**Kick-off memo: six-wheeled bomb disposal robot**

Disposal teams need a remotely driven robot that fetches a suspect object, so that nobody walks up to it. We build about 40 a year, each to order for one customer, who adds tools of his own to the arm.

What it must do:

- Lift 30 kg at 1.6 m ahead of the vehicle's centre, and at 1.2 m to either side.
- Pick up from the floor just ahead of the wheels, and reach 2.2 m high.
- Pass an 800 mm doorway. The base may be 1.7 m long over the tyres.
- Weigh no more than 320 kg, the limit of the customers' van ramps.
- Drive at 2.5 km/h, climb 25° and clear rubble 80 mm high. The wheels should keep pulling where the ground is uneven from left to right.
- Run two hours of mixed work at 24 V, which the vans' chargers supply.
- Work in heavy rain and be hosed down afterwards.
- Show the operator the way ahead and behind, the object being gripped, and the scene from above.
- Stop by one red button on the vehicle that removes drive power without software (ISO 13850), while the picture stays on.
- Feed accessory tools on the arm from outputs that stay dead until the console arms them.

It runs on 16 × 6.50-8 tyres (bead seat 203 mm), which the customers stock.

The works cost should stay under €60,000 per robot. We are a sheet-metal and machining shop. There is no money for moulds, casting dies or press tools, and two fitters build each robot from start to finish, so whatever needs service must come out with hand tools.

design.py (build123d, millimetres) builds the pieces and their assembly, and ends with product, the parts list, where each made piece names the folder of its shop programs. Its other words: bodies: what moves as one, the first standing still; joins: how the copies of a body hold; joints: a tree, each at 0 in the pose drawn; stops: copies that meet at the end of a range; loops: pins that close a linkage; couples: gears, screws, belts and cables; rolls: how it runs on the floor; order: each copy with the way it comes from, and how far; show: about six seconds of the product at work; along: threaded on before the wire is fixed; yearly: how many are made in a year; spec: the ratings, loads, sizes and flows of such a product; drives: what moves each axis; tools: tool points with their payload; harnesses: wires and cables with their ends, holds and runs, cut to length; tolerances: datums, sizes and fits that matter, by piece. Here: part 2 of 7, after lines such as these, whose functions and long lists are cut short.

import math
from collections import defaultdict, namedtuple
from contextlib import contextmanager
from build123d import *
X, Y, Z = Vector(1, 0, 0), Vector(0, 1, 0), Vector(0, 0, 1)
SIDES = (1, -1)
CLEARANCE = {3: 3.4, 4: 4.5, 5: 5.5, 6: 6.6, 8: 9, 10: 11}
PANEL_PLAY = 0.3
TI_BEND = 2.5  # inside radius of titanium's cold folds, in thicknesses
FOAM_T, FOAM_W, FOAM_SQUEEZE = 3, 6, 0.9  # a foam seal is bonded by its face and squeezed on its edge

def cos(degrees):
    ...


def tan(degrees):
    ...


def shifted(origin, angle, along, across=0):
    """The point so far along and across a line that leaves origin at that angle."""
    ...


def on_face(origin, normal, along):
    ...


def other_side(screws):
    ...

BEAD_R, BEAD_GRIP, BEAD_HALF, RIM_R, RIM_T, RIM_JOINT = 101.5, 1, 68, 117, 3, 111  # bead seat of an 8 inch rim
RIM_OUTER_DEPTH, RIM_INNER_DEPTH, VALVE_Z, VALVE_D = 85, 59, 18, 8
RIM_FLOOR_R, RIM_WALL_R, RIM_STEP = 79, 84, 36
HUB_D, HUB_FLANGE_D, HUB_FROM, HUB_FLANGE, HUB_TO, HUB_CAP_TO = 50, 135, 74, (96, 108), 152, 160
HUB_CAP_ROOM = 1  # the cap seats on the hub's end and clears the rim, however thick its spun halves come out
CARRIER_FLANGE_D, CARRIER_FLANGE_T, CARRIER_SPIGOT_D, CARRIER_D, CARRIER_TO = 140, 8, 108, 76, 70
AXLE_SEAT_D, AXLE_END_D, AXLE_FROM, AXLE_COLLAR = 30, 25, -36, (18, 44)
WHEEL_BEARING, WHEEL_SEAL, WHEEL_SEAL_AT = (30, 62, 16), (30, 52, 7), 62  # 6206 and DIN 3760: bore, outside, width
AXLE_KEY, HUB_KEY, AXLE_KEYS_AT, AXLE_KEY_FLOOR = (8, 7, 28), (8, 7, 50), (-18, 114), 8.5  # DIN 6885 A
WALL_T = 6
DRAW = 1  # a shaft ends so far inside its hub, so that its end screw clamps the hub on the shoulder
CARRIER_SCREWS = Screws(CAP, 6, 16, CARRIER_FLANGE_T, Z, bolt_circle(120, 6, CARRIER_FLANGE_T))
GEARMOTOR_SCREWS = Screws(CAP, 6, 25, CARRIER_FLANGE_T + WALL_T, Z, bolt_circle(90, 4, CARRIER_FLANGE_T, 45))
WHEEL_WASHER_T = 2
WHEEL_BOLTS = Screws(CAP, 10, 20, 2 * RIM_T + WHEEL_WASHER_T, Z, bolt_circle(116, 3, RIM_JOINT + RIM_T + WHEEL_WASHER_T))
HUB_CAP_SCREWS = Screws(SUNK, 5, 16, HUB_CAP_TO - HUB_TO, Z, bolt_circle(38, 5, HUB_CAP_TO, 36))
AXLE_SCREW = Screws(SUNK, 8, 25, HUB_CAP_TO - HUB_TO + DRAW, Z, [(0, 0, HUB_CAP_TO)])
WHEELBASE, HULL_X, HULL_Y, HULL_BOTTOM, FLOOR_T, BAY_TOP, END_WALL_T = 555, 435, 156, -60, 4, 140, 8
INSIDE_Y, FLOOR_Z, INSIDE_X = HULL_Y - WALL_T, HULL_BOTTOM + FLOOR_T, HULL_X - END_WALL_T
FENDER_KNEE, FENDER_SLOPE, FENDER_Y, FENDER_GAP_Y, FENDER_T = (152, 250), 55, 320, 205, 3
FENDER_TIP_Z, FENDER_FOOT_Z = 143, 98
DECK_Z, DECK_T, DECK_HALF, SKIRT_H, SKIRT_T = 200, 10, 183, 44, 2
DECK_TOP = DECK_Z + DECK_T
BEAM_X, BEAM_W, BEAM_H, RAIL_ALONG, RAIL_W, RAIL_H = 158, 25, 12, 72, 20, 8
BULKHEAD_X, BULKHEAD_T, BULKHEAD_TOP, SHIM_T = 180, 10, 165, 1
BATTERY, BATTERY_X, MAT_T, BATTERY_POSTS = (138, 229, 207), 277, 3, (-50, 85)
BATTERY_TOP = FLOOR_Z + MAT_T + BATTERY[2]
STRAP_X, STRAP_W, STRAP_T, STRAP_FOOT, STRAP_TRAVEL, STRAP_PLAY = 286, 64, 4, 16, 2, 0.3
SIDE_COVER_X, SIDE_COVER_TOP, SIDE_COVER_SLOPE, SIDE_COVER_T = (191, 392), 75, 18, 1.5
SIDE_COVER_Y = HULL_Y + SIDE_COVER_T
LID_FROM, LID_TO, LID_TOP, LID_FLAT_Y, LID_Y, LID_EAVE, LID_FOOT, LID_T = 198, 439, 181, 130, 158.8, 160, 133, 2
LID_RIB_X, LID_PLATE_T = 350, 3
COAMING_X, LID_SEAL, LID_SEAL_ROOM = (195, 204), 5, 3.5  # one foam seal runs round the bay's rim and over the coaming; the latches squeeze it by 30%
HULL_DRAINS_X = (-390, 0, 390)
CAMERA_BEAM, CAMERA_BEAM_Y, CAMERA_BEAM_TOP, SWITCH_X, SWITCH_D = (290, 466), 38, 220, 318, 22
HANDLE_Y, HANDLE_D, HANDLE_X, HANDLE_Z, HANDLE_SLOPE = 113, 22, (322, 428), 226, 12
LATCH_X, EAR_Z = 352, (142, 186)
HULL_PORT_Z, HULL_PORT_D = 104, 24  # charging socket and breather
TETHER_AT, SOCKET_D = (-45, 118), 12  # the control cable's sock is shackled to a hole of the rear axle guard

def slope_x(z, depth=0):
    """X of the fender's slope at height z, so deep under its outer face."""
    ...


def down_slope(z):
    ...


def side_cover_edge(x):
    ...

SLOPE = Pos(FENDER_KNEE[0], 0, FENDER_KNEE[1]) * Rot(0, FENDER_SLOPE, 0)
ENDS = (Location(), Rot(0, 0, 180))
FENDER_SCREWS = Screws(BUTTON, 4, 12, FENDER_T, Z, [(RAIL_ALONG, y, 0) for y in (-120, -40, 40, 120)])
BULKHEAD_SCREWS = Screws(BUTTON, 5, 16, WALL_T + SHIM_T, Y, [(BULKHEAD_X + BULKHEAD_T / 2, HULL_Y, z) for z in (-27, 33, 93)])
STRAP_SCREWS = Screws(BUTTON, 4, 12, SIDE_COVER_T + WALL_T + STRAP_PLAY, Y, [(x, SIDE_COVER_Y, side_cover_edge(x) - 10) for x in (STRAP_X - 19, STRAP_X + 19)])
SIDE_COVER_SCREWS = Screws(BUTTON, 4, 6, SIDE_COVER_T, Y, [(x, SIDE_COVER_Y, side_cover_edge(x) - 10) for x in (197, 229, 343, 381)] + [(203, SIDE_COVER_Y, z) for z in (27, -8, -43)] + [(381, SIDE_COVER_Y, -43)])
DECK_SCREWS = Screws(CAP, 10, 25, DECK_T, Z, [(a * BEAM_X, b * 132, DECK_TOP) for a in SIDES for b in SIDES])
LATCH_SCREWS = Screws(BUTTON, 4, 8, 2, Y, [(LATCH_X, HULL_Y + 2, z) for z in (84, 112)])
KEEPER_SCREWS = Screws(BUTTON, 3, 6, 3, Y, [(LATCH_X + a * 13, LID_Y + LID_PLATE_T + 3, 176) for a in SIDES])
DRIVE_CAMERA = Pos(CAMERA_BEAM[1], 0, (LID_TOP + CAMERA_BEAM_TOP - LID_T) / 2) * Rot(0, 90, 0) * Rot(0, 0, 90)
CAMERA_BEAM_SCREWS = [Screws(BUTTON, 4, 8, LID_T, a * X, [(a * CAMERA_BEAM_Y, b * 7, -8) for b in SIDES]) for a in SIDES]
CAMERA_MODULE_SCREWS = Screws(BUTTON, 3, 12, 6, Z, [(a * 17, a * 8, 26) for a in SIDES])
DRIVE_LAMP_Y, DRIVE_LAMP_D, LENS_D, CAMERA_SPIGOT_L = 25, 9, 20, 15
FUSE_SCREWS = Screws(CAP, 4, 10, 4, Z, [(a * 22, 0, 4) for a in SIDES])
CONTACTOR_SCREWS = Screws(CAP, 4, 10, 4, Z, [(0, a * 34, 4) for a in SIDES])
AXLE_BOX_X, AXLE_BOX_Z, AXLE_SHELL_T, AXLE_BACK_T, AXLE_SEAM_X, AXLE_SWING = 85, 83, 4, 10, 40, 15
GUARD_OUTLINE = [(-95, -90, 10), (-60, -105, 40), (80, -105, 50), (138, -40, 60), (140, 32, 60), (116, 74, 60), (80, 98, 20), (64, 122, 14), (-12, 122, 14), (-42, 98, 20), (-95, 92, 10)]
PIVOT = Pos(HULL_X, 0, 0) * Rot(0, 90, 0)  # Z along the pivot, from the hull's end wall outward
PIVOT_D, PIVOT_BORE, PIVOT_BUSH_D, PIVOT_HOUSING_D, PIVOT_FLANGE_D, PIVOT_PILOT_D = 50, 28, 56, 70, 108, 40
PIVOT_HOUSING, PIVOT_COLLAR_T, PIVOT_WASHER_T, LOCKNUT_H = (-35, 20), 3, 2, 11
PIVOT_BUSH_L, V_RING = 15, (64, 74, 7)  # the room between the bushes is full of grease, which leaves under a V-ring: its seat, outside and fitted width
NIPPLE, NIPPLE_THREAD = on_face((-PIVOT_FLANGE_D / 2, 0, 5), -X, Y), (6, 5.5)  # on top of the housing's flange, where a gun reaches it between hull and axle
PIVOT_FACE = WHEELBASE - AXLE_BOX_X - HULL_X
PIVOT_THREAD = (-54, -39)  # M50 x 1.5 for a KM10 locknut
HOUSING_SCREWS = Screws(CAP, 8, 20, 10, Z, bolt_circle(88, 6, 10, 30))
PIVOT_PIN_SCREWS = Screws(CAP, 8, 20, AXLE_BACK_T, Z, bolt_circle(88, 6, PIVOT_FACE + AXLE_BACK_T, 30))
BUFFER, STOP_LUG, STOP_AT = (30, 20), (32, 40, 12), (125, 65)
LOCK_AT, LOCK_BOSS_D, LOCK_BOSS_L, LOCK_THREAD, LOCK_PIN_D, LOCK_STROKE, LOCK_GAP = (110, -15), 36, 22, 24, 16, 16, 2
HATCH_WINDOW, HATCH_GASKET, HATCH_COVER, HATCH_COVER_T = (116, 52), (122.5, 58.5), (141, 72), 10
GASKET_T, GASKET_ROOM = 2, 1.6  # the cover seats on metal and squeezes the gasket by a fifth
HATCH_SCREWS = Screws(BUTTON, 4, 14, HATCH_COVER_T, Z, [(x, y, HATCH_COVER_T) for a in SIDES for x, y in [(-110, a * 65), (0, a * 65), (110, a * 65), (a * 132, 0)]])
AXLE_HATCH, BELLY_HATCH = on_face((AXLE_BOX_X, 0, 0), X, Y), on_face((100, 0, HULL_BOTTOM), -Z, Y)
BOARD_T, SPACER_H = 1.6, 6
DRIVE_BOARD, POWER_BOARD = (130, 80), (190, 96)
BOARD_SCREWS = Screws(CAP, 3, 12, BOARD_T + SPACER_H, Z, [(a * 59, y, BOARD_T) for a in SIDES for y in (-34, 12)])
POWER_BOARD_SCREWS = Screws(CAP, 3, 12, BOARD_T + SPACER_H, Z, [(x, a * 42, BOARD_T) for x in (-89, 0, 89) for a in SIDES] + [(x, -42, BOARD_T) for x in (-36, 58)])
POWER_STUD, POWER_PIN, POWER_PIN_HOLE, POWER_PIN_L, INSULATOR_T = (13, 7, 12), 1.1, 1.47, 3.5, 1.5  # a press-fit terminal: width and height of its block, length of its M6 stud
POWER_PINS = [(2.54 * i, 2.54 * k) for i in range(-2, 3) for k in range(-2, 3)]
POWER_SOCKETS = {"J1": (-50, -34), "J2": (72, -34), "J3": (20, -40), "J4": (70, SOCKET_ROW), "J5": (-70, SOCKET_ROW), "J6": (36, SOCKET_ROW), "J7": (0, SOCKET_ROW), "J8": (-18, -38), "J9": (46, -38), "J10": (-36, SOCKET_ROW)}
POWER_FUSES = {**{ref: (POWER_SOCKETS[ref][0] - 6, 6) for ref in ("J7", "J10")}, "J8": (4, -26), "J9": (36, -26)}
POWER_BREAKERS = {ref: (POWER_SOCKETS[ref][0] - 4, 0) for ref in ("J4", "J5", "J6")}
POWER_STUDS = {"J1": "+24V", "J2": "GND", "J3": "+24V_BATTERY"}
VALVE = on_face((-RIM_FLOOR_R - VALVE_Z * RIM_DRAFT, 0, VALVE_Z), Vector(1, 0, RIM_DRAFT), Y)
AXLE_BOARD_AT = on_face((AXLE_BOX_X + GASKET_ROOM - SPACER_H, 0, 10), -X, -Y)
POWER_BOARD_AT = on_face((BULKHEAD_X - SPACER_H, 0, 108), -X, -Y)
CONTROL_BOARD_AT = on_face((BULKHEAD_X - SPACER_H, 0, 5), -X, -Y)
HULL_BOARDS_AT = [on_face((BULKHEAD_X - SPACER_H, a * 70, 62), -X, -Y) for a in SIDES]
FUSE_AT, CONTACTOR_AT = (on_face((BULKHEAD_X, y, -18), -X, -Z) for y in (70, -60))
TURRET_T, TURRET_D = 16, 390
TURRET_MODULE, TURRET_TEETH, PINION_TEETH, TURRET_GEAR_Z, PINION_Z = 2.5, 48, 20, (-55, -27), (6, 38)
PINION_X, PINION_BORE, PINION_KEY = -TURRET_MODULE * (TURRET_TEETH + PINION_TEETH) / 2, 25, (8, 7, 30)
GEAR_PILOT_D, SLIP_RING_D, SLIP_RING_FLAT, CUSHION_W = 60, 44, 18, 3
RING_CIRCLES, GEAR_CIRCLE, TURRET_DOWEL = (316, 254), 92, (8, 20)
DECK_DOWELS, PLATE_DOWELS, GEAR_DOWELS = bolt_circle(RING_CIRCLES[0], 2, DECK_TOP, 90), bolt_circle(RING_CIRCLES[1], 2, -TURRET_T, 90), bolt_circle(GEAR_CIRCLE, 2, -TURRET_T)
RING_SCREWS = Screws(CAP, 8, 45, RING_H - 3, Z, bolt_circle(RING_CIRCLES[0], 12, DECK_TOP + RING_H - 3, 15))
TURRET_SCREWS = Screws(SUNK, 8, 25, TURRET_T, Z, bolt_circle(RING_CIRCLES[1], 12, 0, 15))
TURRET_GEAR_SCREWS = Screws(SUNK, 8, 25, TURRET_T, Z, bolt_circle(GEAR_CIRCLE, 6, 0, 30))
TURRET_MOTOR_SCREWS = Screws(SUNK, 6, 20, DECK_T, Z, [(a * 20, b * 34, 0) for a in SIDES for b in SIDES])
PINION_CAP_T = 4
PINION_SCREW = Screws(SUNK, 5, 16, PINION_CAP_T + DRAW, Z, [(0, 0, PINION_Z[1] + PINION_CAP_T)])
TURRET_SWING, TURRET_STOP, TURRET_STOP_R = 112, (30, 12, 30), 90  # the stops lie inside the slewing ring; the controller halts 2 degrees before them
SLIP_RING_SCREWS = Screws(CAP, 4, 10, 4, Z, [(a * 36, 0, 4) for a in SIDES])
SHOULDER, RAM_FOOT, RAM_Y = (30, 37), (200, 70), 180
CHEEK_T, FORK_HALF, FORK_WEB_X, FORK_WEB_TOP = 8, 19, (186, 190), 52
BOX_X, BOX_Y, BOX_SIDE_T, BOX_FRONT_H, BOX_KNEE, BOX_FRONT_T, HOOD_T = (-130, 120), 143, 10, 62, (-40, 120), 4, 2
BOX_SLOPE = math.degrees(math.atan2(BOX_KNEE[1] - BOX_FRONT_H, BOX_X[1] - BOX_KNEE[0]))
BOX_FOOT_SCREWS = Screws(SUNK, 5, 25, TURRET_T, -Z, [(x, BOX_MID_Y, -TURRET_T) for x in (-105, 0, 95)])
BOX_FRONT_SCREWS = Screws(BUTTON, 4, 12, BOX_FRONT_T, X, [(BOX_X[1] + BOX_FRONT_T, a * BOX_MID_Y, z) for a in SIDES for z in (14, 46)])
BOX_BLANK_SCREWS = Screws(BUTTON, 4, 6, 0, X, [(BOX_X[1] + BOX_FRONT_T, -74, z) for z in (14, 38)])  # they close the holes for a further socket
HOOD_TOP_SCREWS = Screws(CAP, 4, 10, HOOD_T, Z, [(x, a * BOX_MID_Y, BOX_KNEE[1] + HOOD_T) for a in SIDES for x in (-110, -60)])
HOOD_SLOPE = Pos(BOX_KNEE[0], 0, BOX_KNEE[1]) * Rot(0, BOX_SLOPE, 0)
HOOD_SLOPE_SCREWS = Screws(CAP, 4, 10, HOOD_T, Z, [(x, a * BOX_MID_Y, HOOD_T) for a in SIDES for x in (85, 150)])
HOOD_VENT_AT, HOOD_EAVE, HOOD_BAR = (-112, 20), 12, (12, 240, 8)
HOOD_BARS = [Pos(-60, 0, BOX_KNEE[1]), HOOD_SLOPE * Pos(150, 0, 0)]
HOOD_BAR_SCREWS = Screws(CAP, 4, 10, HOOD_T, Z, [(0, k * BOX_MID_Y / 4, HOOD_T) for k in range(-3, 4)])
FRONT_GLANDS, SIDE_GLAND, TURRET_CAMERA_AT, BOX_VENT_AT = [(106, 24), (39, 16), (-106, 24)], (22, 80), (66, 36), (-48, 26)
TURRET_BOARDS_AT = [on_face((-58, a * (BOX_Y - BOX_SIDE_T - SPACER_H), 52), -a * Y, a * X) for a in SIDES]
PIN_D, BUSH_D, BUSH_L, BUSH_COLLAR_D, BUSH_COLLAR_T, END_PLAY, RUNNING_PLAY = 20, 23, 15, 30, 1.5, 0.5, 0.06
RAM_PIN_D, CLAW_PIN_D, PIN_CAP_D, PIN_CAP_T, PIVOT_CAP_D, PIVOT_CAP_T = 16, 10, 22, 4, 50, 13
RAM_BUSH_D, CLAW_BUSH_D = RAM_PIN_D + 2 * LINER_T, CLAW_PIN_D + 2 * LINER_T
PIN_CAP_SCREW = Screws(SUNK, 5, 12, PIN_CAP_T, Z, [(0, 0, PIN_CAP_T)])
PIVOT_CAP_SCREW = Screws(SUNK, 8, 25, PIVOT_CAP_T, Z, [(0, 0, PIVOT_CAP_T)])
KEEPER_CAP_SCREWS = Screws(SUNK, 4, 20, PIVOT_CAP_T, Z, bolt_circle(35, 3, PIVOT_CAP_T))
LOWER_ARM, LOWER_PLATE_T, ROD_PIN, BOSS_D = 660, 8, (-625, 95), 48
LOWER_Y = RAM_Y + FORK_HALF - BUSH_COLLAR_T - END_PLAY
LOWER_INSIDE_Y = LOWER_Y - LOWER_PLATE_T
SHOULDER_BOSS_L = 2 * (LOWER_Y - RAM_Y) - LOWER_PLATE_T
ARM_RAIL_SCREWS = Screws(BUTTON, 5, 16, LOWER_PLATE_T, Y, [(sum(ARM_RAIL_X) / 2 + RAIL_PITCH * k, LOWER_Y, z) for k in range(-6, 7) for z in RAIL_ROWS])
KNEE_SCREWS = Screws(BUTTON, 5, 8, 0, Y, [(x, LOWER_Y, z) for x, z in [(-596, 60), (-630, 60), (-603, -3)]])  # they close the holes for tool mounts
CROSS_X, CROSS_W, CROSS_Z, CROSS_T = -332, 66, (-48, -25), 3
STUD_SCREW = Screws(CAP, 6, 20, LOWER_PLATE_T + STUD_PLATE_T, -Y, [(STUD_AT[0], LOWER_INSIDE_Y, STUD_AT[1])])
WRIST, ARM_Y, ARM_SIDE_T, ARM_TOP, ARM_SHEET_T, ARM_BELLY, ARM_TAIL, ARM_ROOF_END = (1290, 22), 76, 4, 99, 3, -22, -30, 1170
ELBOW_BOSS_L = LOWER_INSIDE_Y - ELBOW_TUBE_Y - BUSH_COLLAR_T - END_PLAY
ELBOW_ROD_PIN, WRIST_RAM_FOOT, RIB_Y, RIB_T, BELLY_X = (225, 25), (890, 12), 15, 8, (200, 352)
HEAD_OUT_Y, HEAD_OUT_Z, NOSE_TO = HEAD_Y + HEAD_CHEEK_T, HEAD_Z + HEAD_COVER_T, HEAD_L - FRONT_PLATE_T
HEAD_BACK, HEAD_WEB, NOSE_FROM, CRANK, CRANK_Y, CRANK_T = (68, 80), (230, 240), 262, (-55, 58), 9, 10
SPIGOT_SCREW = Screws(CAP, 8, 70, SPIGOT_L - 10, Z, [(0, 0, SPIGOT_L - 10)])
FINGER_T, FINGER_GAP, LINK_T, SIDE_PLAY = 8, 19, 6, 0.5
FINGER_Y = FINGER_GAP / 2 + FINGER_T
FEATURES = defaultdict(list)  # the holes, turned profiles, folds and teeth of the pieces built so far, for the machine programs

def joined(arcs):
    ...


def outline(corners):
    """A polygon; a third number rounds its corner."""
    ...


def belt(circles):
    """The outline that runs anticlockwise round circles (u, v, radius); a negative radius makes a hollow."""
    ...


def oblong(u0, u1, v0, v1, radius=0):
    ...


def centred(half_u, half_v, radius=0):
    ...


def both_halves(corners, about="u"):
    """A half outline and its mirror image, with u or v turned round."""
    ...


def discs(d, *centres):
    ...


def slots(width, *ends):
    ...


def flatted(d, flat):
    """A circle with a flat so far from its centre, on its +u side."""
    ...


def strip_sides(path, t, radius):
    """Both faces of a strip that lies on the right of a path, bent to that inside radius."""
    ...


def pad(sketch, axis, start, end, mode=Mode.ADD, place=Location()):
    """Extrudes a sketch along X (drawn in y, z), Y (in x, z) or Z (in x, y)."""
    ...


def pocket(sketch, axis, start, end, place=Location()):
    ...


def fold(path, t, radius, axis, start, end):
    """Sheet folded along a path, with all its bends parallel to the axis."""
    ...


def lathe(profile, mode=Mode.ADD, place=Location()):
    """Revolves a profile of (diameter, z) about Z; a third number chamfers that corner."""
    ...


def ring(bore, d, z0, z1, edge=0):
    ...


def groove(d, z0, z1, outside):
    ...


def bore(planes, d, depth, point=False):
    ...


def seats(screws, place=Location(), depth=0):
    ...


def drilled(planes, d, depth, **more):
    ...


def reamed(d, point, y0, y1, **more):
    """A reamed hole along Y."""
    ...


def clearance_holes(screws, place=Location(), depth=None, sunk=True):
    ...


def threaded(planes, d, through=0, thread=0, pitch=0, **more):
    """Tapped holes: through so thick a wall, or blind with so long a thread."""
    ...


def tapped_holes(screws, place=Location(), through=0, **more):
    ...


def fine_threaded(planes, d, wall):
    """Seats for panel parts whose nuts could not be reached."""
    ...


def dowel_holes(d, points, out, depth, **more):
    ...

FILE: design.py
def unit_holes(screws, place=Location()):
    """The tapped holes of a bought unit."""
    bore(seats(screws, place, screws.grip), screws.d, screws.length - screws.grip + 2)


def teeth(module, count, z0, z1, backlash):
    """Cuts involute teeth, 20 degrees, into a blank; a tooth stands on +X."""
    pitch_r = module * count / 2
    base_r, root_r, out_r = pitch_r * cos(20), pitch_r - 1.25 * module, pitch_r + 1.2 * module
    start_r = max(base_r, root_r + 0.3 * module)

    def flank(r, middle, side, fillet_width=0):
        pressure = math.acos(min(base_r / r, 1))
        half = (math.pi * module / 2 - backlash) / (2 * pitch_r) + tan(20) - math.radians(20) - math.tan(pressure) + pressure + fillet_width / r
        return Vector(*shifted((0, 0), middle + side * math.degrees(half), r))

    arcs, radii = [], (start_r, (start_r + out_r) / 2, out_r)
    for middle in (360 * k / count for k in range(count)):
        foot, heel = (flank(root_r, middle, side, 0.12 * module) for side in (-1, 1))
        arcs += [(foot, None, foot), [flank(r, middle, -1) for r in radii], [flank(r, middle, 1) for r in radii[::-1]], (heel, None, heel)]
    pocket(discs(2 * out_r + 2) - joined(arcs), "Z", z0, z1)
    FEATURES["teeth"].append(dict(module=module, teeth=count, z0=z0, z1=z1, backlash=backlash))


def foam_frame(u0, u1, half, top=1):
    """Seals a cover against the four walls of the opening that it closes; top rounds the two corners that lie in folds."""
    over, inset = FOAM_SQUEEZE, FOAM_W - FOAM_SQUEEZE
    with BuildPart() as p:
        pad(outline([(u0 - over, -half - over, 1), (u1 + over, -half - over, 1), (u1 + over, half + over, top), (u0 - over, half + over, top)]), "Z", 0, FOAM_T)
        pocket(oblong(u0 + inset, u1 - inset, inset - half, half - inset, 2), "Z", 0, FOAM_T)
    return p.part


# ======== Wheels and drive cartridges


def wheel_frame(side):
    return on_face((0, side * HULL_Y, 0), side * Y, X)


def rim_path(depth):
    """The inside of a rim half, from its centre hole to its lip."""
    return [(HUB_D / 2 + 0.2, 0), (RIM_FLOOR_R, 0), (RIM_WALL_R, depth - RIM_STEP), (BEAD_R - RIM_T, depth - 26), (BEAD_R - RIM_T, depth - 4), (RIM_R - 7, depth - 4), (RIM_R - 1, depth)]


def rim_half(depth, valve):
    near, far = strip_sides(rim_path(depth), RIM_T, RIM_T + 1)
    with BuildPart() as p:
        revolve(outline(near + far[::-1]).moved(Plane.XZ.location), Axis.Z)
        clearance_holes(WHEEL_BOLTS, Pos(0, 0, -RIM_JOINT - RIM_T - WHEEL_WASHER_T), RIM_T)
        if valve:
            drilled([Plane(VALVE * Pos(0, 0, -RIM_T) * Rot(180, 0, 0))], VALVE_D, RIM_T + 1)
    FEATURES["mandrels"].append(near)
    return p.part


def make_outer_rim():
    return rim_half(RIM_OUTER_DEPTH, True)


def make_inner_rim():
    return rim_half(RIM_INNER_DEPTH, False)


def keyway(width, reach, z0, z1):
    pocket(oblong(0, reach, -width / 2, width / 2), "Z", z0, z1)
    FEATURES["keyways"].append((width, reach, z0, z1))


def make_hub():
    with BuildPart() as p:
        lathe([(AXLE_END_D, HUB_FROM, 0.5), (HUB_D, HUB_FROM, 1), (HUB_D, HUB_FLANGE[0]), (HUB_FLANGE_D, HUB_FLANGE[0], 1), (HUB_FLANGE_D, HUB_FLANGE[1], 1),
               (HUB_D - 0.1, HUB_FLANGE[1]), (HUB_D - 0.1, HUB_TO, 1), (AXLE_END_D, HUB_TO, 0.5)])
        keyway(AXLE_KEY[0], AXLE_KEY_FLOOR + AXLE_KEY[1] + 0.3, HUB_FROM, HUB_TO)
        tapped_holes(WHEEL_BOLTS, through=HUB_FLANGE[1] - HUB_FLANGE[0])
        tapped_holes(HUB_CAP_SCREWS)
    return p.part


def make_hub_cap():
    rim = RIM_JOINT + RIM_T
    foot = rim + HUB_CAP_ROOM
    with BuildPart() as p:
        lathe([(0, HUB_TO), (HUB_D, HUB_TO), (HUB_D, foot, 0.5), (94, foot), (94, foot + 6, 1), (68, rim + 12), (58, rim + 22), (58, HUB_CAP_TO, 1.5), (0, HUB_CAP_TO)])
        clearance_holes(HUB_CAP_SCREWS)
        clearance_holes(AXLE_SCREW, depth=HUB_CAP_TO - HUB_TO)
    return p.part


def make_stub_axle():
    seat, end = AXLE_SEAT_D + 0.01, AXLE_END_D - 0.04
    with BuildPart() as p:
        lathe([(0, AXLE_FROM), (end, AXLE_FROM, 1), (end, 0), (seat, 0, 1), (seat, AXLE_COLLAR[0]), (36, AXLE_COLLAR[0], 0.5), (36, AXLE_COLLAR[1], 0.5),
               (seat, AXLE_COLLAR[1]), (seat, HUB_FROM, 0.6), (end, HUB_FROM), (end, HUB_TO - DRAW, 1), (0, HUB_TO - DRAW)])
        for (width, _, length), z in zip((AXLE_KEY, HUB_KEY), AXLE_KEYS_AT):
            half = (length - width) / 2
            pocket(slots(width, ((0, z - half), (0, z + half))), "X", AXLE_KEY_FLOOR, AXLE_END_D)
        tapped_holes(AXLE_SCREW)
    return p.part


def make_bearing_carrier():
    shoulder = AXLE_COLLAR[1] + WHEEL_BEARING[2]
    with BuildPart() as p:
        lathe([(WHEEL_BEARING[1], -WALL_T, 1), (CARRIER_SPIGOT_D - 0.3, -WALL_T, 1), (CARRIER_SPIGOT_D - 0.3, 0), (CARRIER_FLANGE_D, 0, 0.5), (CARRIER_FLANGE_D, CARRIER_FLANGE_T, 1),
               (CARRIER_D, CARRIER_FLANGE_T), (CARRIER_D, CARRIER_TO, 2), (WHEEL_SEAL[1], CARRIER_TO, 0.8), (WHEEL_SEAL[1], shoulder), (WHEEL_BEARING[1], shoulder)])
        clearance_holes(CARRIER_SCREWS)
        clearance_holes(GEARMOTOR_SCREWS)
    return p.part


def make_bearing_sleeve():
    with BuildPart() as p:
        ring(WHEEL_BEARING[1] - 7, WHEEL_BEARING[1] - 0.1, *AXLE_COLLAR, 0.3)
    return p.part


def cartridge_seat():
    pocket(discs(CARRIER_SPIGOT_D), "Y", INSIDE_Y, HULL_Y)
    tapped_holes(CARRIER_SCREWS, wheel_frame(1), WALL_T)


# ======== Hull


def hatch_seat(place, wall):
    pocket(centred(*HATCH_WINDOW, 10), "Z", -wall, 0, place)
    tapped_holes(HATCH_SCREWS, place, wall)


def make_hatch_gasket():
    with BuildPart() as p:
        pad(centred(*HATCH_GASKET, 14), "Z", 0, GASKET_T)
        pocket(centred(*HATCH_WINDOW, 10), "Z", 0, GASKET_T)
    return p.part


def make_hatch_cover():
    with BuildPart() as p:
        pad(centred(*HATCH_COVER, 8), "Z", 0, HATCH_COVER_T)
        pocket(centred(*[half + 0.5 for half in HATCH_GASKET], 14), "Z", 0, GASKET_ROOM)
        clearance_holes(HATCH_SCREWS)
        tapped_holes(BOARD_SCREWS, AXLE_HATCH.inverse() * AXLE_BOARD_AT)
    return p.part


def strap_slots(*ends):
    """They let the strap be pressed down on the battery."""
    return slots(CLEARANCE[STRAP_SCREWS.d], *[((a * x, z - STRAP_TRAVEL), (a * x, z + STRAP_TRAVEL)) for x, _, z in STRAP_SCREWS.points for a in ends])


def make_hull_side():
    with BuildPart() as p:
        pad(outline(both_halves([(HULL_X, HULL_BOTTOM), (HULL_X, BAY_TOP), (COAMING_X[0], BAY_TOP), (COAMING_X[0], LID_TOP), (slope_x(DECK_Z, FENDER_T + 0.5), DECK_Z)])), "Y", INSIDE_Y, HULL_Y)
        cartridge_seat()
        for end, flip in zip(ENDS, (lambda screws: screws, other_side)):
            clearance_holes(flip(BULKHEAD_SCREWS), end)
            tapped_holes(flip(LATCH_SCREWS), end, WALL_T)
            tapped_holes(flip(SIDE_COVER_SCREWS), end, WALL_T)
        pocket(strap_slots(*SIDES), "Y", INSIDE_Y, HULL_Y)
    return p.part


def make_side_cover():
    x0, x1 = SIDE_COVER_X
    with BuildPart() as p:
        pad(outline([(x0, HULL_BOTTOM, 2), (x1, HULL_BOTTOM, 2), (x1, side_cover_edge(x1), 2), (x0, SIDE_COVER_TOP, 2)]), "Y", HULL_Y, SIDE_COVER_Y)
        pocket(strap_slots(1), "Y", HULL_Y, SIDE_COVER_Y)
        clearance_holes(SIDE_COVER_SCREWS)
    return p.part


def make_hull_floor():
    with BuildPart() as p:
        pad(centred(INSIDE_X, INSIDE_Y), "Z", HULL_BOTTOM, FLOOR_Z)
        for end in ENDS:
            hatch_seat(end * BELLY_HATCH, FLOOR_T)
        fine_threaded([Plane((x, 0, HULL_BOTTOM), z_dir=-Z) for x in HULL_DRAINS_X], SOCKET_D, FLOOR_T)
    return p.part


def make_end_wall():
    with BuildPart() as p:
        pad(oblong(-INSIDE_Y, INSIDE_Y, HULL_BOTTOM, BAY_TOP), "X", INSIDE_X, HULL_X)
        pocket(discs(PIVOT_HOUSING_D), "X", INSIDE_X, HULL_X)
        pocket(discs(HULL_PORT_D + PANEL_PLAY, (0, HULL_PORT_Z)), "X", INSIDE_X, HULL_X)
        tapped_holes(HOUSING_SCREWS, PIVOT, END_WALL_T)
        pocket(discs(LOCK_BOSS_D + 0.2, LOCK_AT), "X", INSIDE_X, HULL_X)
        fine_threaded([Plane((HULL_X, *TETHER_AT), z_dir=X)], SOCKET_D, END_WALL_T)
    return p.part


def make_deck_beam():
    with BuildPart() as p:
        pad(oblong(BEAM_X - BEAM_W / 2, BEAM_X + BEAM_W / 2, DECK_Z - BEAM_H, DECK_Z), "Y", -INSIDE_Y, INSIDE_Y)
        tapped_holes(DECK_SCREWS, through=BEAM_H)
    return p.part


def make_fender_rail():
    with BuildPart() as p:
        pad(oblong(RAIL_ALONG - RAIL_W / 2, RAIL_ALONG + RAIL_W / 2, -FENDER_T - RAIL_H, -FENDER_T), "Y", -INSIDE_Y, INSIDE_Y)
        tapped_holes(FENDER_SCREWS, through=RAIL_H)
    return p.part


def make_battery_frame():
    with BuildPart() as p:
        pad(centred(BATTERY[0] / 2 + 10, BATTERY[1] / 2 + 10, 8), "Z", 0, 8)
        pocket(centred(BATTERY[0] / 2 + 0.8, BATTERY[1] / 2 + 0.8, 3), "Z", 0, 8)
    return p.part


def make_battery_mat():
    with BuildPart() as p:
        pad(centred(BATTERY[0] / 2 - 1, BATTERY[1] / 2 - 1, 5), "Z", 0, MAT_T)
    return p.part


def make_battery_strap():
    half, top = INSIDE_Y - STRAP_PLAY, BATTERY_TOP + STRAP_T
    with BuildPart() as p:
        fold(both_halves([(-half, STRAP_FOOT), (-half, top)]), STRAP_T, TI_BEND * STRAP_T, "X", STRAP_X - STRAP_W / 2, STRAP_X + STRAP_W / 2)
        for screws in (STRAP_SCREWS, other_side(STRAP_SCREWS)):
            tapped_holes(screws, through=STRAP_T)
    return p.part


def bulkhead(carried):
    """A cross wall that carries the electrics; the looms pass over its shoulders. It is shimmed to the welded hull's width."""
    half = INSIDE_Y - SHIM_T
    with BuildPart() as p:
        pad(outline(both_halves([(half - 6, FLOOR_Z), (half, FLOOR_Z + 6), (half, 106, 2), (102, 106, 6), (102, BULKHEAD_TOP - 6, 6)])), "X", BULKHEAD_X, BULKHEAD_X + BULKHEAD_T)
        for screws in (BULKHEAD_SCREWS, other_side(BULKHEAD_SCREWS)):
            tapped_holes(screws)
        for screws, place in carried:
            tapped_holes(screws, place, BULKHEAD_T)
    return p.part


def make_front_bulkhead():
    return bulkhead([(POWER_BOARD_SCREWS, POWER_BOARD_AT), (BOARD_SCREWS, CONTROL_BOARD_AT)])


def make_rear_bulkhead():
    return bulkhead([(BOARD_SCREWS, place) for place in HULL_BOARDS_AT] + [(FUSE_SCREWS, FUSE_AT), (CONTACTOR_SCREWS, CONTACTOR_AT)])


def make_fender():
    foot, notch = (slope_x(FENDER_FOOT_Z), FENDER_FOOT_Z), down_slope(LID_TOP + 2.5)
    with BuildPart() as p:
        fold(both_halves([(-foot[0], foot[1]), (-FENDER_KNEE[0], FENDER_KNEE[1])]), FENDER_T, TI_BEND * FENDER_T, "Y", 0.1, FENDER_Y)
        pocket(centred(FENDER_KNEE[0] + 10, FENDER_GAP_Y), "Z", DECK_TOP, FENDER_KNEE[1])
        end = down_slope(FENDER_FOOT_Z)
        for place in ENDS:
            pocket(outline(both_halves([(5, FENDER_GAP_Y), (down_slope(DECK_Z), FENDER_GAP_Y, 8)], "v")), "Z", -FENDER_T, 0, place * SLOPE)
            pocket(outline(both_halves([(notch, LID_FLAT_Y + 1, 4), (down_slope(LID_EAVE + 4), LID_Y + 2, 4), (end, LID_Y + 2), (end, LID_Y + 10), (down_slope(FENDER_TIP_Z), FENDER_Y), (end + 1, FENDER_Y)], "v")),
                   "Z", -FENDER_T, 0, place * SLOPE)
            clearance_holes(FENDER_SCREWS, place * SLOPE)
    return p.part


def cushion_seat(d, flat):
    return flatted(d + 2 * CUSHION_W, flat + CUSHION_W)


def cushion(d, flat, thick):
    """Keeps a slip ring's stator from turning, and lets it float on its rotor."""
    with BuildPart() as p:
        pad(cushion_seat(d, flat), "Z", 0, thick)
        pocket(flatted(d, flat), "Z", 0, thick)
    return p.part


def make_deck_cushion():
    return cushion(SLIP_RING_D, SLIP_RING_FLAT, 6)


def make_deck():
    with BuildPart() as p:
        pad(centred(DECK_HALF, DECK_HALF, 8), "Z", DECK_Z, DECK_TOP)
        pocket(cushion_seat(SLIP_RING_D, SLIP_RING_FLAT), "Z", DECK_Z, DECK_TOP)
        pocket(discs(36.2, (PINION_X, 0)), "Z", DECK_Z, DECK_TOP)
        clearance_holes(DECK_SCREWS)
        clearance_holes(TURRET_MOTOR_SCREWS, Pos(PINION_X, 0, DECK_TOP))
        tapped_holes(RING_SCREWS, through=DECK_T)
        dowel_holes(TURRET_DOWEL[0], DECK_DOWELS, Z, DECK_T, welded=True)
    return p.part


def make_turret_skirt():
    with BuildPart() as p:
        pad(discs(2 * DECK_HALF - 4), "Z", 0, SKIRT_H)
        pocket(discs(2 * (DECK_HALF - SKIRT_T) - 4), "Z", 0, SKIRT_H)
    return p.part


# ======== Battery lids


def lid_path():
    return both_halves([(-LID_Y, LID_FOOT), (-LID_Y, LID_EAVE), (-LID_FLAT_Y, LID_TOP)])


def lid_section(depth=0, foot=BAY_TOP, radius=TI_BEND * LID_T):
    """The room under the lid, so far inside its skin, down to that height."""
    inside = strip_sides(lid_path(), LID_T + depth, radius)[1]
    return [(inside[0][0], foot), *inside[1:-1], (inside[-1][0], foot)]


def make_bay_coaming():
    """It arches over the bay under the lid's inner end, and is the gutter for what runs off the fender."""
    with BuildPart() as p:
        fold([corner[:2] for corner in lid_section(LID_SEAL_ROOM)], LID_T, TI_BEND * LID_T, "X", *COAMING_X)
    return p.part


def make_coaming_web():
    """It closes the hull between the coaming and the fender's rail."""
    x0, arch = COAMING_X[0] - LID_PLATE_T, lid_section(LID_SEAL_ROOM + LID_T)
    rail_x, rail_z = shifted(FENDER_KNEE, -FENDER_SLOPE, RAIL_ALONG + RAIL_W / 2)
    with BuildPart() as p:
        pad(oblong(-INSIDE_Y, INSIDE_Y, BAY_TOP + 10, rail_z - (rail_x - x0) / tan(FENDER_SLOPE)), "X", x0, COAMING_X[0])
        pocket(outline(arch) & oblong(4 - INSIDE_Y, INSIDE_Y - 4, BAY_TOP, LID_TOP), "X", x0, COAMING_X[0])
    return p.part


def make_lid_frame():
    """It bears on the seal along the hull's sides and end wall."""
    x0, x1, half = COAMING_X[1] + 0.4, HULL_X - LID_PLATE_T, LID_Y - LID_T
    with BuildPart() as p:
        pad(outline(both_halves([(x1, half), (x0, half), (x0, INSIDE_Y + 0.5), (INSIDE_X - 2, INSIDE_Y + 0.5, 3)], "v")), "Z", BAY_TOP + LID_SEAL_ROOM, BAY_TOP + LID_SEAL_ROOM + LID_PLATE_T)
    return p.part


def make_battery_lid():
    with BuildPart() as p:
        fold(lid_path(), LID_T, TI_BEND * LID_T, "X", LID_FROM, LID_TO)
        pad(oblong(LID_TO, CAMERA_BEAM[1], -CAMERA_BEAM_Y, CAMERA_BEAM_Y), "Z", LID_TOP - LID_T, LID_TOP)  # floor of the camera beam
        pocket(oblong(LID_RIB_X + 9, INSIDE_X - 8, -26, 26, 10), "Z", LID_TOP - LID_T, LID_TOP)
        pocket(oblong(SWITCH_X - 22, LID_RIB_X - 6, -26, 26, 10), "Z", LID_TOP - LID_T, LID_TOP)  # way in for the switch's nut and a spanner
    return p.part


def make_lid_end():
    with BuildPart() as p:
        pad(outline(lid_section()), "X", HULL_X - LID_PLATE_T, HULL_X)
    return p.part


def make_lid_rib():
    foot = BAY_TOP + LID_SEAL_ROOM + LID_PLATE_T
    with BuildPart() as p:
        pad(outline(lid_section(foot=foot) + both_halves([(142, foot), (142, BATTERY_TOP - 2, 4), (122, BATTERY_TOP + 12, 8)])), "X", LID_RIB_X, LID_RIB_X + LID_PLATE_T)
    return p.part


def make_latch_ear():
    with BuildPart() as p:
        pad(oblong(LATCH_X - 26, LATCH_X + 26, *EAR_Z, 6), "Y", LID_Y, LID_Y + LID_PLATE_T)
        tapped_holes(KEEPER_SCREWS, through=LID_PLATE_T)
    return p.part


def make_camera_beam():
    with BuildPart() as p:
        fold(both_halves([(-CAMERA_BEAM_Y, LID_TOP), (-CAMERA_BEAM_Y, CAMERA_BEAM_TOP)]), LID_T, TI_BEND * LID_T, "X", *CAMERA_BEAM)
        pocket(discs(SWITCH_D + PANEL_PLAY, (SWITCH_X, 0)), "Z", CAMERA_BEAM_TOP - LID_T, CAMERA_BEAM_TOP)
        for screws in CAMERA_BEAM_SCREWS:
            clearance_holes(screws, DRIVE_CAMERA)
    return p.part


def make_beam_end():
    with BuildPart() as p:
        pad(outline(both_halves([(CAMERA_BEAM_Y, LID_TOP), (CAMERA_BEAM_Y, CAMERA_BEAM_TOP, (TI_BEND + 1) * LID_T)])), "X", CAMERA_BEAM[0] - LID_PLATE_T, CAMERA_BEAM[0])
    return p.part


def handle_post(height):
    with BuildPart() as p:
        pad(outline(both_halves([(14, 0), (14, height + 14, 13.9)])), "X", 0, LID_PLATE_T)
        pocket(discs(4, (0, height)), "X", 0, LID_PLATE_T)
    return p.part


def make_tall_handle_post():
    return handle_post(HANDLE_Z - LID_TOP)


def make_short_handle_post():
    return handle_post(HANDLE_Z - LID_TOP - (HANDLE_X[1] - HANDLE_X[0]) * tan(HANDLE_SLOPE))


def make_handle():
    length = (HANDLE_X[1] - HANDLE_X[0]) / cos(HANDLE_SLOPE)
    with BuildPart() as p:
        pad(discs(HANDLE_D), "X", -10, length + 10)
        pocket(discs(HANDLE_D - 3), "X", -10, length + 10)
        lean = HANDLE_D * tan(HANDLE_SLOPE)
        pad(outline([(lean, -HANDLE_D), (length + lean, -HANDLE_D), (length - lean, HANDLE_D), (-lean, HANDLE_D)]), "Y", -HANDLE_D, HANDLE_D, Mode.INTERSECT)
    return p.part


def make_drive_camera_housing():
    with BuildPart() as p:
        pad(centred(44, 24, 14), "Z", 0, 26)
        pad(centred(CAMERA_BEAM_Y - LID_T, 16.9, 4), "Z", -CAMERA_SPIGOT_L, 0)
        pocket(centred(31, 13, 6.5), "Z", -CAMERA_SPIGOT_L, 20)
        pocket(discs(LENS_D + 8) + discs(DRIVE_LAMP_D + 6, *[(a * DRIVE_LAMP_Y, 0) for a in SIDES]), "Z", 24.5, 26)  # bezels
        drilled([Plane.XY.offset(26)], LENS_D, 6)
        drilled([Plane((a * DRIVE_LAMP_Y, 0, 26)) for a in SIDES], DRIVE_LAMP_D, 6)
        clearance_holes(CAMERA_MODULE_SCREWS)
        for screws in CAMERA_BEAM_SCREWS:
            tapped_holes(screws, through=6)  # right through the rounded corners of the hollow
    return p.part


def make_camera_gasket():
    return foam_frame(LID_T - CAMERA_BEAM_Y, CAMERA_BEAM_Y - LID_T, (CAMERA_BEAM_TOP - LID_T - LID_TOP) / 2, TI_BEND * LID_T + FOAM_SQUEEZE)

# ======== End axle modules


def make_axle_floor():
    with BuildPart() as p:
        pad(oblong(AXLE_BACK_T - AXLE_BOX_X, AXLE_SEAM_X, -INSIDE_Y, INSIDE_Y), "Z", -AXLE_BOX_Z, AXLE_SHELL_T - AXLE_BOX_Z)
    return p.part


def make_axle_shell():
    with BuildPart() as p:
        fold([(AXLE_BACK_T - AXLE_BOX_X, AXLE_BOX_Z), (AXLE_BOX_X, AXLE_BOX_Z), (AXLE_BOX_X, -AXLE_BOX_Z), (AXLE_SEAM_X, -AXLE_BOX_Z)], AXLE_SHELL_T, TI_BEND * AXLE_SHELL_T, "Y", -INSIDE_Y, INSIDE_Y)
        hatch_seat(AXLE_HATCH, AXLE_SHELL_T)
    return p.part


def make_axle_back():
    with BuildPart() as p:
        pad(centred(INSIDE_Y, AXLE_BOX_Z), "X", -AXLE_BOX_X, AXLE_BACK_T - AXLE_BOX_X)
        pocket(discs(PIVOT_PILOT_D), "X", -AXLE_BOX_X, AXLE_BACK_T - AXLE_BOX_X)
        clearance_holes(PIVOT_PIN_SCREWS, Pos(-WHEELBASE, 0, 0) * PIVOT)
    return p.part


def make_axle_guard():
    with BuildPart() as p:
        pad(outline(GUARD_OUTLINE), "Y", INSIDE_Y, HULL_Y)
        pocket(discs(16, (50, 105), (25, 105), (0, 105), (118, -14)), "Y", INSIDE_Y, HULL_Y)
        pocket(slots(12, ((122, 30), (103, 64)), ((113, -46), (100, -61))), "Y", INSIDE_Y, HULL_Y)
        cartridge_seat()
    return p.part


def make_stop_lug():
    """On the hull it carries a buffer; on the axle it meets it."""
    length, width, thick = STOP_LUG
    root = PIVOT_FACE / 2
    with BuildPart() as p:
        pad(outline(both_halves([(root, width / 2), (root - length, width / 2, 6)], "v")), "Z", -thick, 0)
        threaded([Plane.XY], 8, thick)
    return p.part


def make_lock_boss():
    with BuildPart() as p:
        lathe([(0, 0), (LOCK_BOSS_D, 0, 0.5), (LOCK_BOSS_D, LOCK_BOSS_L, 1), (0, LOCK_BOSS_L)])
        threaded([Plane.XY.offset(LOCK_BOSS_L)], LOCK_THREAD, LOCK_BOSS_L)
    return p.part


def make_lock_socket():
    """It is welded on with the lock's pin in it and the axle level."""
    with BuildPart() as p:
        ring(LOCK_PIN_D + 0.3, LOCK_BOSS_D, LOCK_BOSS_L + LOCK_GAP, END_WALL_T + PIVOT_FACE, 1)
    return p.part


def make_pivot_housing():
    inner, outer = PIVOT_HOUSING
    shoulder = outer + PIVOT_COLLAR_T - V_RING[2]
    with BuildPart() as p:
        lathe([(PIVOT_BUSH_D, inner, 0.8), (PIVOT_HOUSING_D - 0.3, inner, 1), (PIVOT_HOUSING_D - 0.3, 0), (PIVOT_FLANGE_D, 0, 0.5), (PIVOT_FLANGE_D, HOUSING_SCREWS.grip, 1),
               (PIVOT_HOUSING_D, HOUSING_SCREWS.grip), (PIVOT_HOUSING_D, shoulder, 0.5), (V_RING[0], shoulder), (V_RING[0], outer, 0.5), (PIVOT_BUSH_D, outer, 0.8)])
        clearance_holes(HOUSING_SCREWS)
        threaded([Plane(NIPPLE)], NIPPLE_THREAD[0], thread=8)
        drilled([Plane(NIPPLE)], 4, (PIVOT_FLANGE_D - PIVOT_BUSH_D) / 2 + 1)
    return p.part


def make_pivot_bush():
    """The bore is turned over size by as much as pressing in closes it. A groove leads the grease along it to the thrust face."""
    inside, d = PIVOT_D + 0.06, PIVOT_BUSH_D + 0.08
    with BuildPart() as p:
        lathe([(inside, -PIVOT_BUSH_L, 0.5), (d, -PIVOT_BUSH_L, 0.6), (d, 0), (V_RING[0], 0), (V_RING[0], PIVOT_COLLAR_T, 0.3), (inside, PIVOT_COLLAR_T, 0.7)])
        keyway(4, PIVOT_D / 2 + 1, -PIVOT_BUSH_L, PIVOT_COLLAR_T)
    return p.part


def make_pivot_pin():
    journal, collar, (tip, run_out) = PIVOT_D - 0.08, PIVOT_HOUSING[1] + PIVOT_COLLAR_T, PIVOT_THREAD
    with BuildPart() as p:
        lathe([(PIVOT_BORE, tip, 2), (journal, tip, 1.2), (journal, collar), (PIVOT_FLANGE_D, collar, 0.5), (PIVOT_FLANGE_D, PIVOT_FACE, 0.5),
               (PIVOT_PILOT_D - 0.3, PIVOT_FACE), (PIVOT_PILOT_D - 0.3, PIVOT_FACE + 8, 1), (PIVOT_BORE, PIVOT_FACE + 8, 2)])
        groove(PIVOT_D - 2.4, run_out, run_out + 3, PIVOT_D)
        tapped_holes(PIVOT_PIN_SCREWS, through=PIVOT_FACE - collar)
    return p.part


def make_thrust_washer():
    with BuildPart() as p:
        pad(discs(68), "Z", 0, PIVOT_WASHER_T)
        pocket(discs(PIVOT_D + 0.3), "Z", 0, PIVOT_WASHER_T)
    return p.part


# ======== Circuit boards


def bare_board(size, screws):
    with BuildPart() as p:
        pad(centred(size[0] / 2, size[1] / 2, 3), "Z", 0, BOARD_T)
        pocket(discs(3.2, *[point[:2] for point in screws.points]), "Z", 0, BOARD_T)
    return p.part


def make_drive_board():
    return bare_board(DRIVE_BOARD, BOARD_SCREWS)


def make_wheel_board():
    return bare_board(DRIVE_BOARD, BOARD_SCREWS)


def make_control_board():
    return bare_board(DRIVE_BOARD, BOARD_SCREWS)


def make_power_board():
    blank = bare_board(POWER_BOARD, POWER_BOARD_SCREWS)
    with BuildPart() as p:
        add(blank)
        for ref in POWER_STUDS:
            pocket(discs(POWER_PIN_HOLE, *POWER_PINS), "Z", 0, BOARD_T, Pos(*POWER_SOCKETS[ref], 0))
        pocket(discs(3.9, *[(u, v + a * rise) for u, v in POWER_BREAKERS.values() for a in SIDES for rise in (6.35, 14.75)]), "Z", 0, BOARD_T)
        pocket(discs(2.4, *POWER_FUSES.values()), "Z", 0, BOARD_T)
    return p.part


def make_board_insulator():
    """It covers the bulkhead behind the power board's live pins."""
    with BuildPart() as p:
        pad(centred(POWER_BOARD[0] / 2 + 2, POWER_BOARD[1] / 2 + 2, 5), "Z", -SPACER_H, INSULATOR_T - SPACER_H)
        pocket(discs(7, *[point[:2] for point in POWER_BOARD_SCREWS.points]), "Z", -SPACER_H, 0)
    return p.part


# ======== Turret


def make_turret_plate():
    with BuildPart() as p:
        pad(discs(TURRET_D), "Z", -TURRET_T, 0)
        pad(outline(both_halves([(-50, 170), (-34, 213, 10), (112, 213, 10), (126, 140)], "v")), "Z", -TURRET_T, 0)
        pocket(discs(GEAR_PILOT_D), "Z", -TURRET_T, 0)
        for screws in (TURRET_SCREWS, TURRET_GEAR_SCREWS, BOX_FOOT_SCREWS, other_side(BOX_FOOT_SCREWS)):
            clearance_holes(screws)
        tapped_holes(SLIP_RING_SCREWS)
        dowel_holes(TURRET_DOWEL[0], PLATE_DOWELS + GEAR_DOWELS, -Z, TURRET_T, welded=True)
    return p.part


def side_face(point, y):
    """A place on a side of the arm, with Z pointing outward."""
    return on_face((point[0], y, point[1]), math.copysign(1, y) * Y, X)


def make_turret_cheek():
    with BuildPart() as p:
        pad(belt([(-24, 3, 3), (186, 36, 36), (*RAM_FOOT, 21), (164, 58, -14), (92, 84, -40), (*SHOULDER, 32)]), "Y", 0, CHEEK_T)
        reamed(PIN_D, SHOULDER, 0, CHEEK_T, welded=True)
        reamed(RAM_BUSH_D, RAM_FOOT, 0, CHEEK_T, welded=True)
        tapped_holes(KEEPER_CAP_SCREWS, side_face(SHOULDER, CHEEK_T), CHEEK_T)
    return p.part


def make_fork_web():
    with BuildPart() as p:
        pad(oblong(-FORK_HALF, FORK_HALF, 1, FORK_WEB_TOP), "X", *FORK_WEB_X)
        pocket(discs(20, (0, FORK_WEB_TOP)), "X", *FORK_WEB_X)
    return p.part


def make_turret_lug():
    with BuildPart() as p:
        pad(belt([(133, 3, 3), (186, 36, 36), (*RAM_FOOT, 21), (164, 58, -14), (150, 32, 12)]), "Y", 0, CHEEK_T)
        reamed(RAM_BUSH_D, RAM_FOOT, 0, CHEEK_T, welded=True)
    return p.part


def make_turret_gear():
    """Its pilot leads it into the plate; two dowels place it and carry its torque."""
    tip, (z0, z1), inside = TURRET_MODULE * (TURRET_TEETH + 2), TURRET_GEAR_Z, SLIP_RING_D + 4
    with BuildPart() as p:
        lathe([(inside, z0, 1), (tip, z0, 0.5), (tip, z1, 0.5), (110, z1), (110, -TURRET_T, 0.5), (GEAR_PILOT_D - 0.8, -TURRET_T), (GEAR_PILOT_D - 0.8, -3, 1), (inside, -3, 1)])
        teeth(TURRET_MODULE, TURRET_TEETH, z0, z1, 0.2)
        tapped_holes(TURRET_GEAR_SCREWS)
        dowel_holes(TURRET_DOWEL[0], GEAR_DOWELS, Z, TURRET_DOWEL[1] / 2 + 3, blind=True)
    return p.part


def make_turret_pinion():
    with BuildPart() as p:
        ring(PINION_BORE, TURRET_MODULE * (PINION_TEETH + 2), *PINION_Z, 0.5)
        keyway(PINION_KEY[0], PINION_BORE / 2 + 3.3, *PINION_Z)
        teeth(TURRET_MODULE, PINION_TEETH, *PINION_Z, 0.2)
    return p.part


def make_pinion_cap():
    with BuildPart() as p:
        pad(discs(34), "Z", PINION_Z[1], PINION_Z[1] + PINION_CAP_T)
        clearance_holes(PINION_SCREW, depth=PINION_CAP_T)
    return p.part


def make_turret_stop():
    """One hangs under the turret's plate, two stand on the deck."""
    length, thick, high = TURRET_STOP
    with BuildPart() as p:
        pad(outline(both_halves([(length / 2, 0), (length / 2, high, 3)])), "Y", -thick / 2, thick / 2)
    return p.part


def box_side(side):
    y0, y1 = side * (BOX_Y - BOX_SIDE_T), side * BOX_Y
    with BuildPart() as p:
        pad(outline([(BOX_X[0], 0), (BOX_X[1], 0), (BOX_X[1], BOX_FRONT_H), (*BOX_KNEE, 4), (BOX_X[0], BOX_KNEE[1], 4)]), "Y", y0, y1)
        for screws in (BOX_FOOT_SCREWS if side > 0 else other_side(BOX_FOOT_SCREWS), BOX_FRONT_SCREWS, HOOD_TOP_SCREWS):
            tapped_holes(screws)
        tapped_holes(HOOD_SLOPE_SCREWS, HOOD_SLOPE)
        tapped_holes(BOARD_SCREWS, TURRET_BOARDS_AT[side < 0], BOX_SIDE_T)
        if side < 0:
            pocket(discs(16, SIDE_GLAND), "Y", y0, y1)
    return p.part


def make_left_box_side():
    return box_side(1)


def make_right_box_side():
    return box_side(-1)


def make_box_front():
    x0, x1 = BOX_X[1], BOX_X[1] + BOX_FRONT_T
    with BuildPart() as p:
        pad(oblong(-BOX_Y - 2, BOX_Y + 2, 0, BOX_FRONT_H - 2, 2), "X", x0, x1)
        pocket(discs(HULL_PORT_D + PANEL_PLAY, BOX_VENT_AT), "X", x0, x1)
        threaded([Plane((x1, *point), z_dir=X) for point in (*FRONT_GLANDS, TURRET_CAMERA_AT)], 16, BOX_FRONT_T)
        tapped_holes(BOX_BLANK_SCREWS, through=BOX_FRONT_T)
        clearance_holes(BOX_FRONT_SCREWS)
    return p.part


def make_box_hood():
    with BuildPart() as p:
        fold([shifted((BOX_X[1], BOX_FRONT_H), -BOX_SLOPE, HOOD_EAVE), BOX_KNEE, (BOX_X[0], BOX_KNEE[1]), (BOX_X[0], 0.5)], HOOD_T, 3, "Y", -BOX_Y - 2, BOX_Y + 2)
        pocket(discs(SOCKET_D + PANEL_PLAY, HOOD_VENT_AT), "Z", BOX_KNEE[1], BOX_KNEE[1] + HOOD_T)
        clearance_holes(HOOD_TOP_SCREWS)
        clearance_holes(HOOD_SLOPE_SCREWS, HOOD_SLOPE)
        for place in HOOD_BARS:
            clearance_holes(HOOD_BAR_SCREWS, place)
    return p.part


def make_hood_bar():
    width, length, thick = HOOD_BAR
    with BuildPart() as p:
        pad(oblong(-width / 2, width / 2, -thick, 0), "Y", -length / 2, length / 2)
        tapped_holes(HOOD_BAR_SCREWS, through=thick)
    return p.part


def make_box_side_seal():
    path = [(BOX_X[1] - FOAM_T - 0.5, BOX_FRONT_H + (FOAM_T + 0.5) * tan(BOX_SLOPE)), BOX_KNEE, (BOX_X[0], BOX_KNEE[1]), (BOX_X[0], FOAM_T)]
    with BuildPart() as p:
        pad(outline(strip_sides(path, FOAM_SQUEEZE, 3)[1] + strip_sides(path[::-1], FOAM_W - FOAM_SQUEEZE, 1)[1]), "Y", 0, FOAM_T)
    return p.part


def make_box_end_seal():
    with BuildPart() as p:
        pad(oblong(-FOAM_SQUEEZE, FOAM_W - FOAM_SQUEEZE, BOX_SIDE_T - BOX_Y, BOX_Y - BOX_SIDE_T), "Z", 0, FOAM_T)
    return p.part


# ======== Pins and caps


def plain_pin(d, half, screw):
    """A pin with a tapped hole in each end."""
    with BuildPart() as p:
        lathe([(0, -half), (d - RUNNING_PLAY, -half, 0.7), (d - RUNNING_PLAY, half, 0.7), (0, half)])
        for turn in (0, 180):
            tapped_holes(screw, Rot(turn, 0, 0) * Pos(0, 0, half))
    return p.part


def make_shoulder_pin():
    return plain_pin(PIN_D, FORK_HALF + CHEEK_T, PIVOT_CAP_SCREW)


def make_elbow_shaft():
    return plain_pin(PIN_D, LOWER_Y, PIVOT_CAP_SCREW)


def make_wrist_shaft():
    return plain_pin(PIN_D, HEAD_OUT_Y, SPIGOT_SCREW)


def make_foot_pin():
    return plain_pin(RAM_PIN_D, FORK_HALF + CHEEK_T, PIN_CAP_SCREW)


def make_rod_pin():
    return plain_pin(RAM_PIN_D, LOWER_Y - RAM_Y, PIN_CAP_SCREW)


def make_elbow_rod_pin():
    return plain_pin(RAM_PIN_D, RIB_Y + RIB_T, PIN_CAP_SCREW)


def make_crank_pin():
    return plain_pin(RAM_PIN_D, CRANK_Y + CRANK_T, PIN_CAP_SCREW)


def make_anchor_pin():
    return plain_pin(RAM_PIN_D, ARM_Y, PIN_CAP_SCREW)


def make_link_pin():
    return plain_pin(CLAW_PIN_D, FINGER_Y + SIDE_PLAY + LINK_T, PIN_CAP_SCREW)


def make_finger_pin():
    return plain_pin(CLAW_PIN_D, FINGER_Y, PIN_CAP_SCREW)


def make_pin_cap():
    with BuildPart() as p:
        lathe([(5.5, 0), (PIN_CAP_D, 0), (PIN_CAP_D, 1.5), (15, PIN_CAP_T), (11.2, PIN_CAP_T), (5.5, PIN_CAP_T - 2.85)])
    return p.part


def make_pivot_cap():
    with BuildPart() as p:
        lathe([(0, 0), (PIVOT_CAP_D, 0, 0.5), (PIVOT_CAP_D, PIVOT_CAP_T, 1.5), (0, PIVOT_CAP_T)])
        clearance_holes(PIVOT_CAP_SCREW)
        clearance_holes(KEEPER_CAP_SCREWS)
    return p.part


# ======== Lower arm


def make_lower_arm_plate():
    elbow = (-LOWER_ARM, 0)
    with BuildPart() as p:
        pad(belt([(0, 0, 33), (-40, 12, 40), (-490, 112, -60), (-596, 88, 28), (*ROD_PIN, 22), (*elbow, 36), (-632, -78, -42), (-520, -44, 26), (-110, -130, -100)]), "Y", LOWER_INSIDE_Y, LOWER_Y)
        reamed(BUSH_D, (0, 0), LOWER_INSIDE_Y, LOWER_Y, welded=True)
        reamed(PIN_D, elbow, LOWER_INSIDE_Y, LOWER_Y, welded=True)
        reamed(RAM_BUSH_D, ROD_PIN, LOWER_INSIDE_Y, LOWER_Y, welded=True)
        tapped_holes(KEEPER_CAP_SCREWS, side_face(elbow, LOWER_Y), LOWER_PLATE_T, welded=True)
        tapped_holes(KNEE_SCREWS, through=LOWER_PLATE_T)
        clearance_holes(ARM_RAIL_SCREWS)
        clearance_holes(STUD_SCREW)
    return p.part


def make_rod_lug():
    """With the arm's plate it makes a fork for the shoulder actuator's eye."""
    with BuildPart() as p:
        pad(belt([(-LOWER_ARM, 0, 33), (*ROD_PIN, 20)]), "Y", 0, LOWER_PLATE_T)
        pocket(discs(BOSS_D + 0.2, (-LOWER_ARM, 0)), "Y", 0, LOWER_PLATE_T)
        reamed(RAM_BUSH_D, ROD_PIN, 0, LOWER_PLATE_T, welded=True)
    return p.part


def boss(d, inside, length):
    """A boss that is welded on, then reamed in line with its fellow."""
    with BuildPart() as p:
        lathe([(inside - 0.4, 0), (d, 0), (d, length, 1), (inside - 0.4, length, 0.8)])
        drilled([Plane.XY.offset(length)], inside, length, ream=True, welded=True)
    return p.part


def make_shoulder_boss():
    return boss(BOSS_D, BUSH_D, SHOULDER_BOSS_L)


def make_elbow_boss():
    return boss(BOSS_D, PIN_D, ELBOW_BOSS_L)


def make_wrist_boss():
    return boss(40, BUSH_D, 14)


def make_anchor_boss():
    return boss(28, RAM_PIN_D, ARM_Y - ARM_SIDE_T - 14)


def make_cross_member():
    x0, x1 = CROSS_X - CROSS_W / 2, CROSS_X + CROSS_W / 2
    with BuildPart() as p:
        fold([(x1, CROSS_Z[1]), (x1, CROSS_Z[0]), (x0, CROSS_Z[0]), (x0, CROSS_Z[1])], CROSS_T, TI_BEND * CROSS_T, "Y", -LOWER_INSIDE_Y, LOWER_INSIDE_Y)
        pocket(slots(12, *[((CROSS_X, a * 58), (CROSS_X, a * 72)) for a in SIDES]), "Z", CROSS_Z[0], CROSS_Z[0] + CROSS_T)
        pocket(discs(7, (CROSS_X, 16), (CROSS_X, -16)), "Z", CROSS_Z[0], CROSS_Z[0] + CROSS_T)
    return p.part
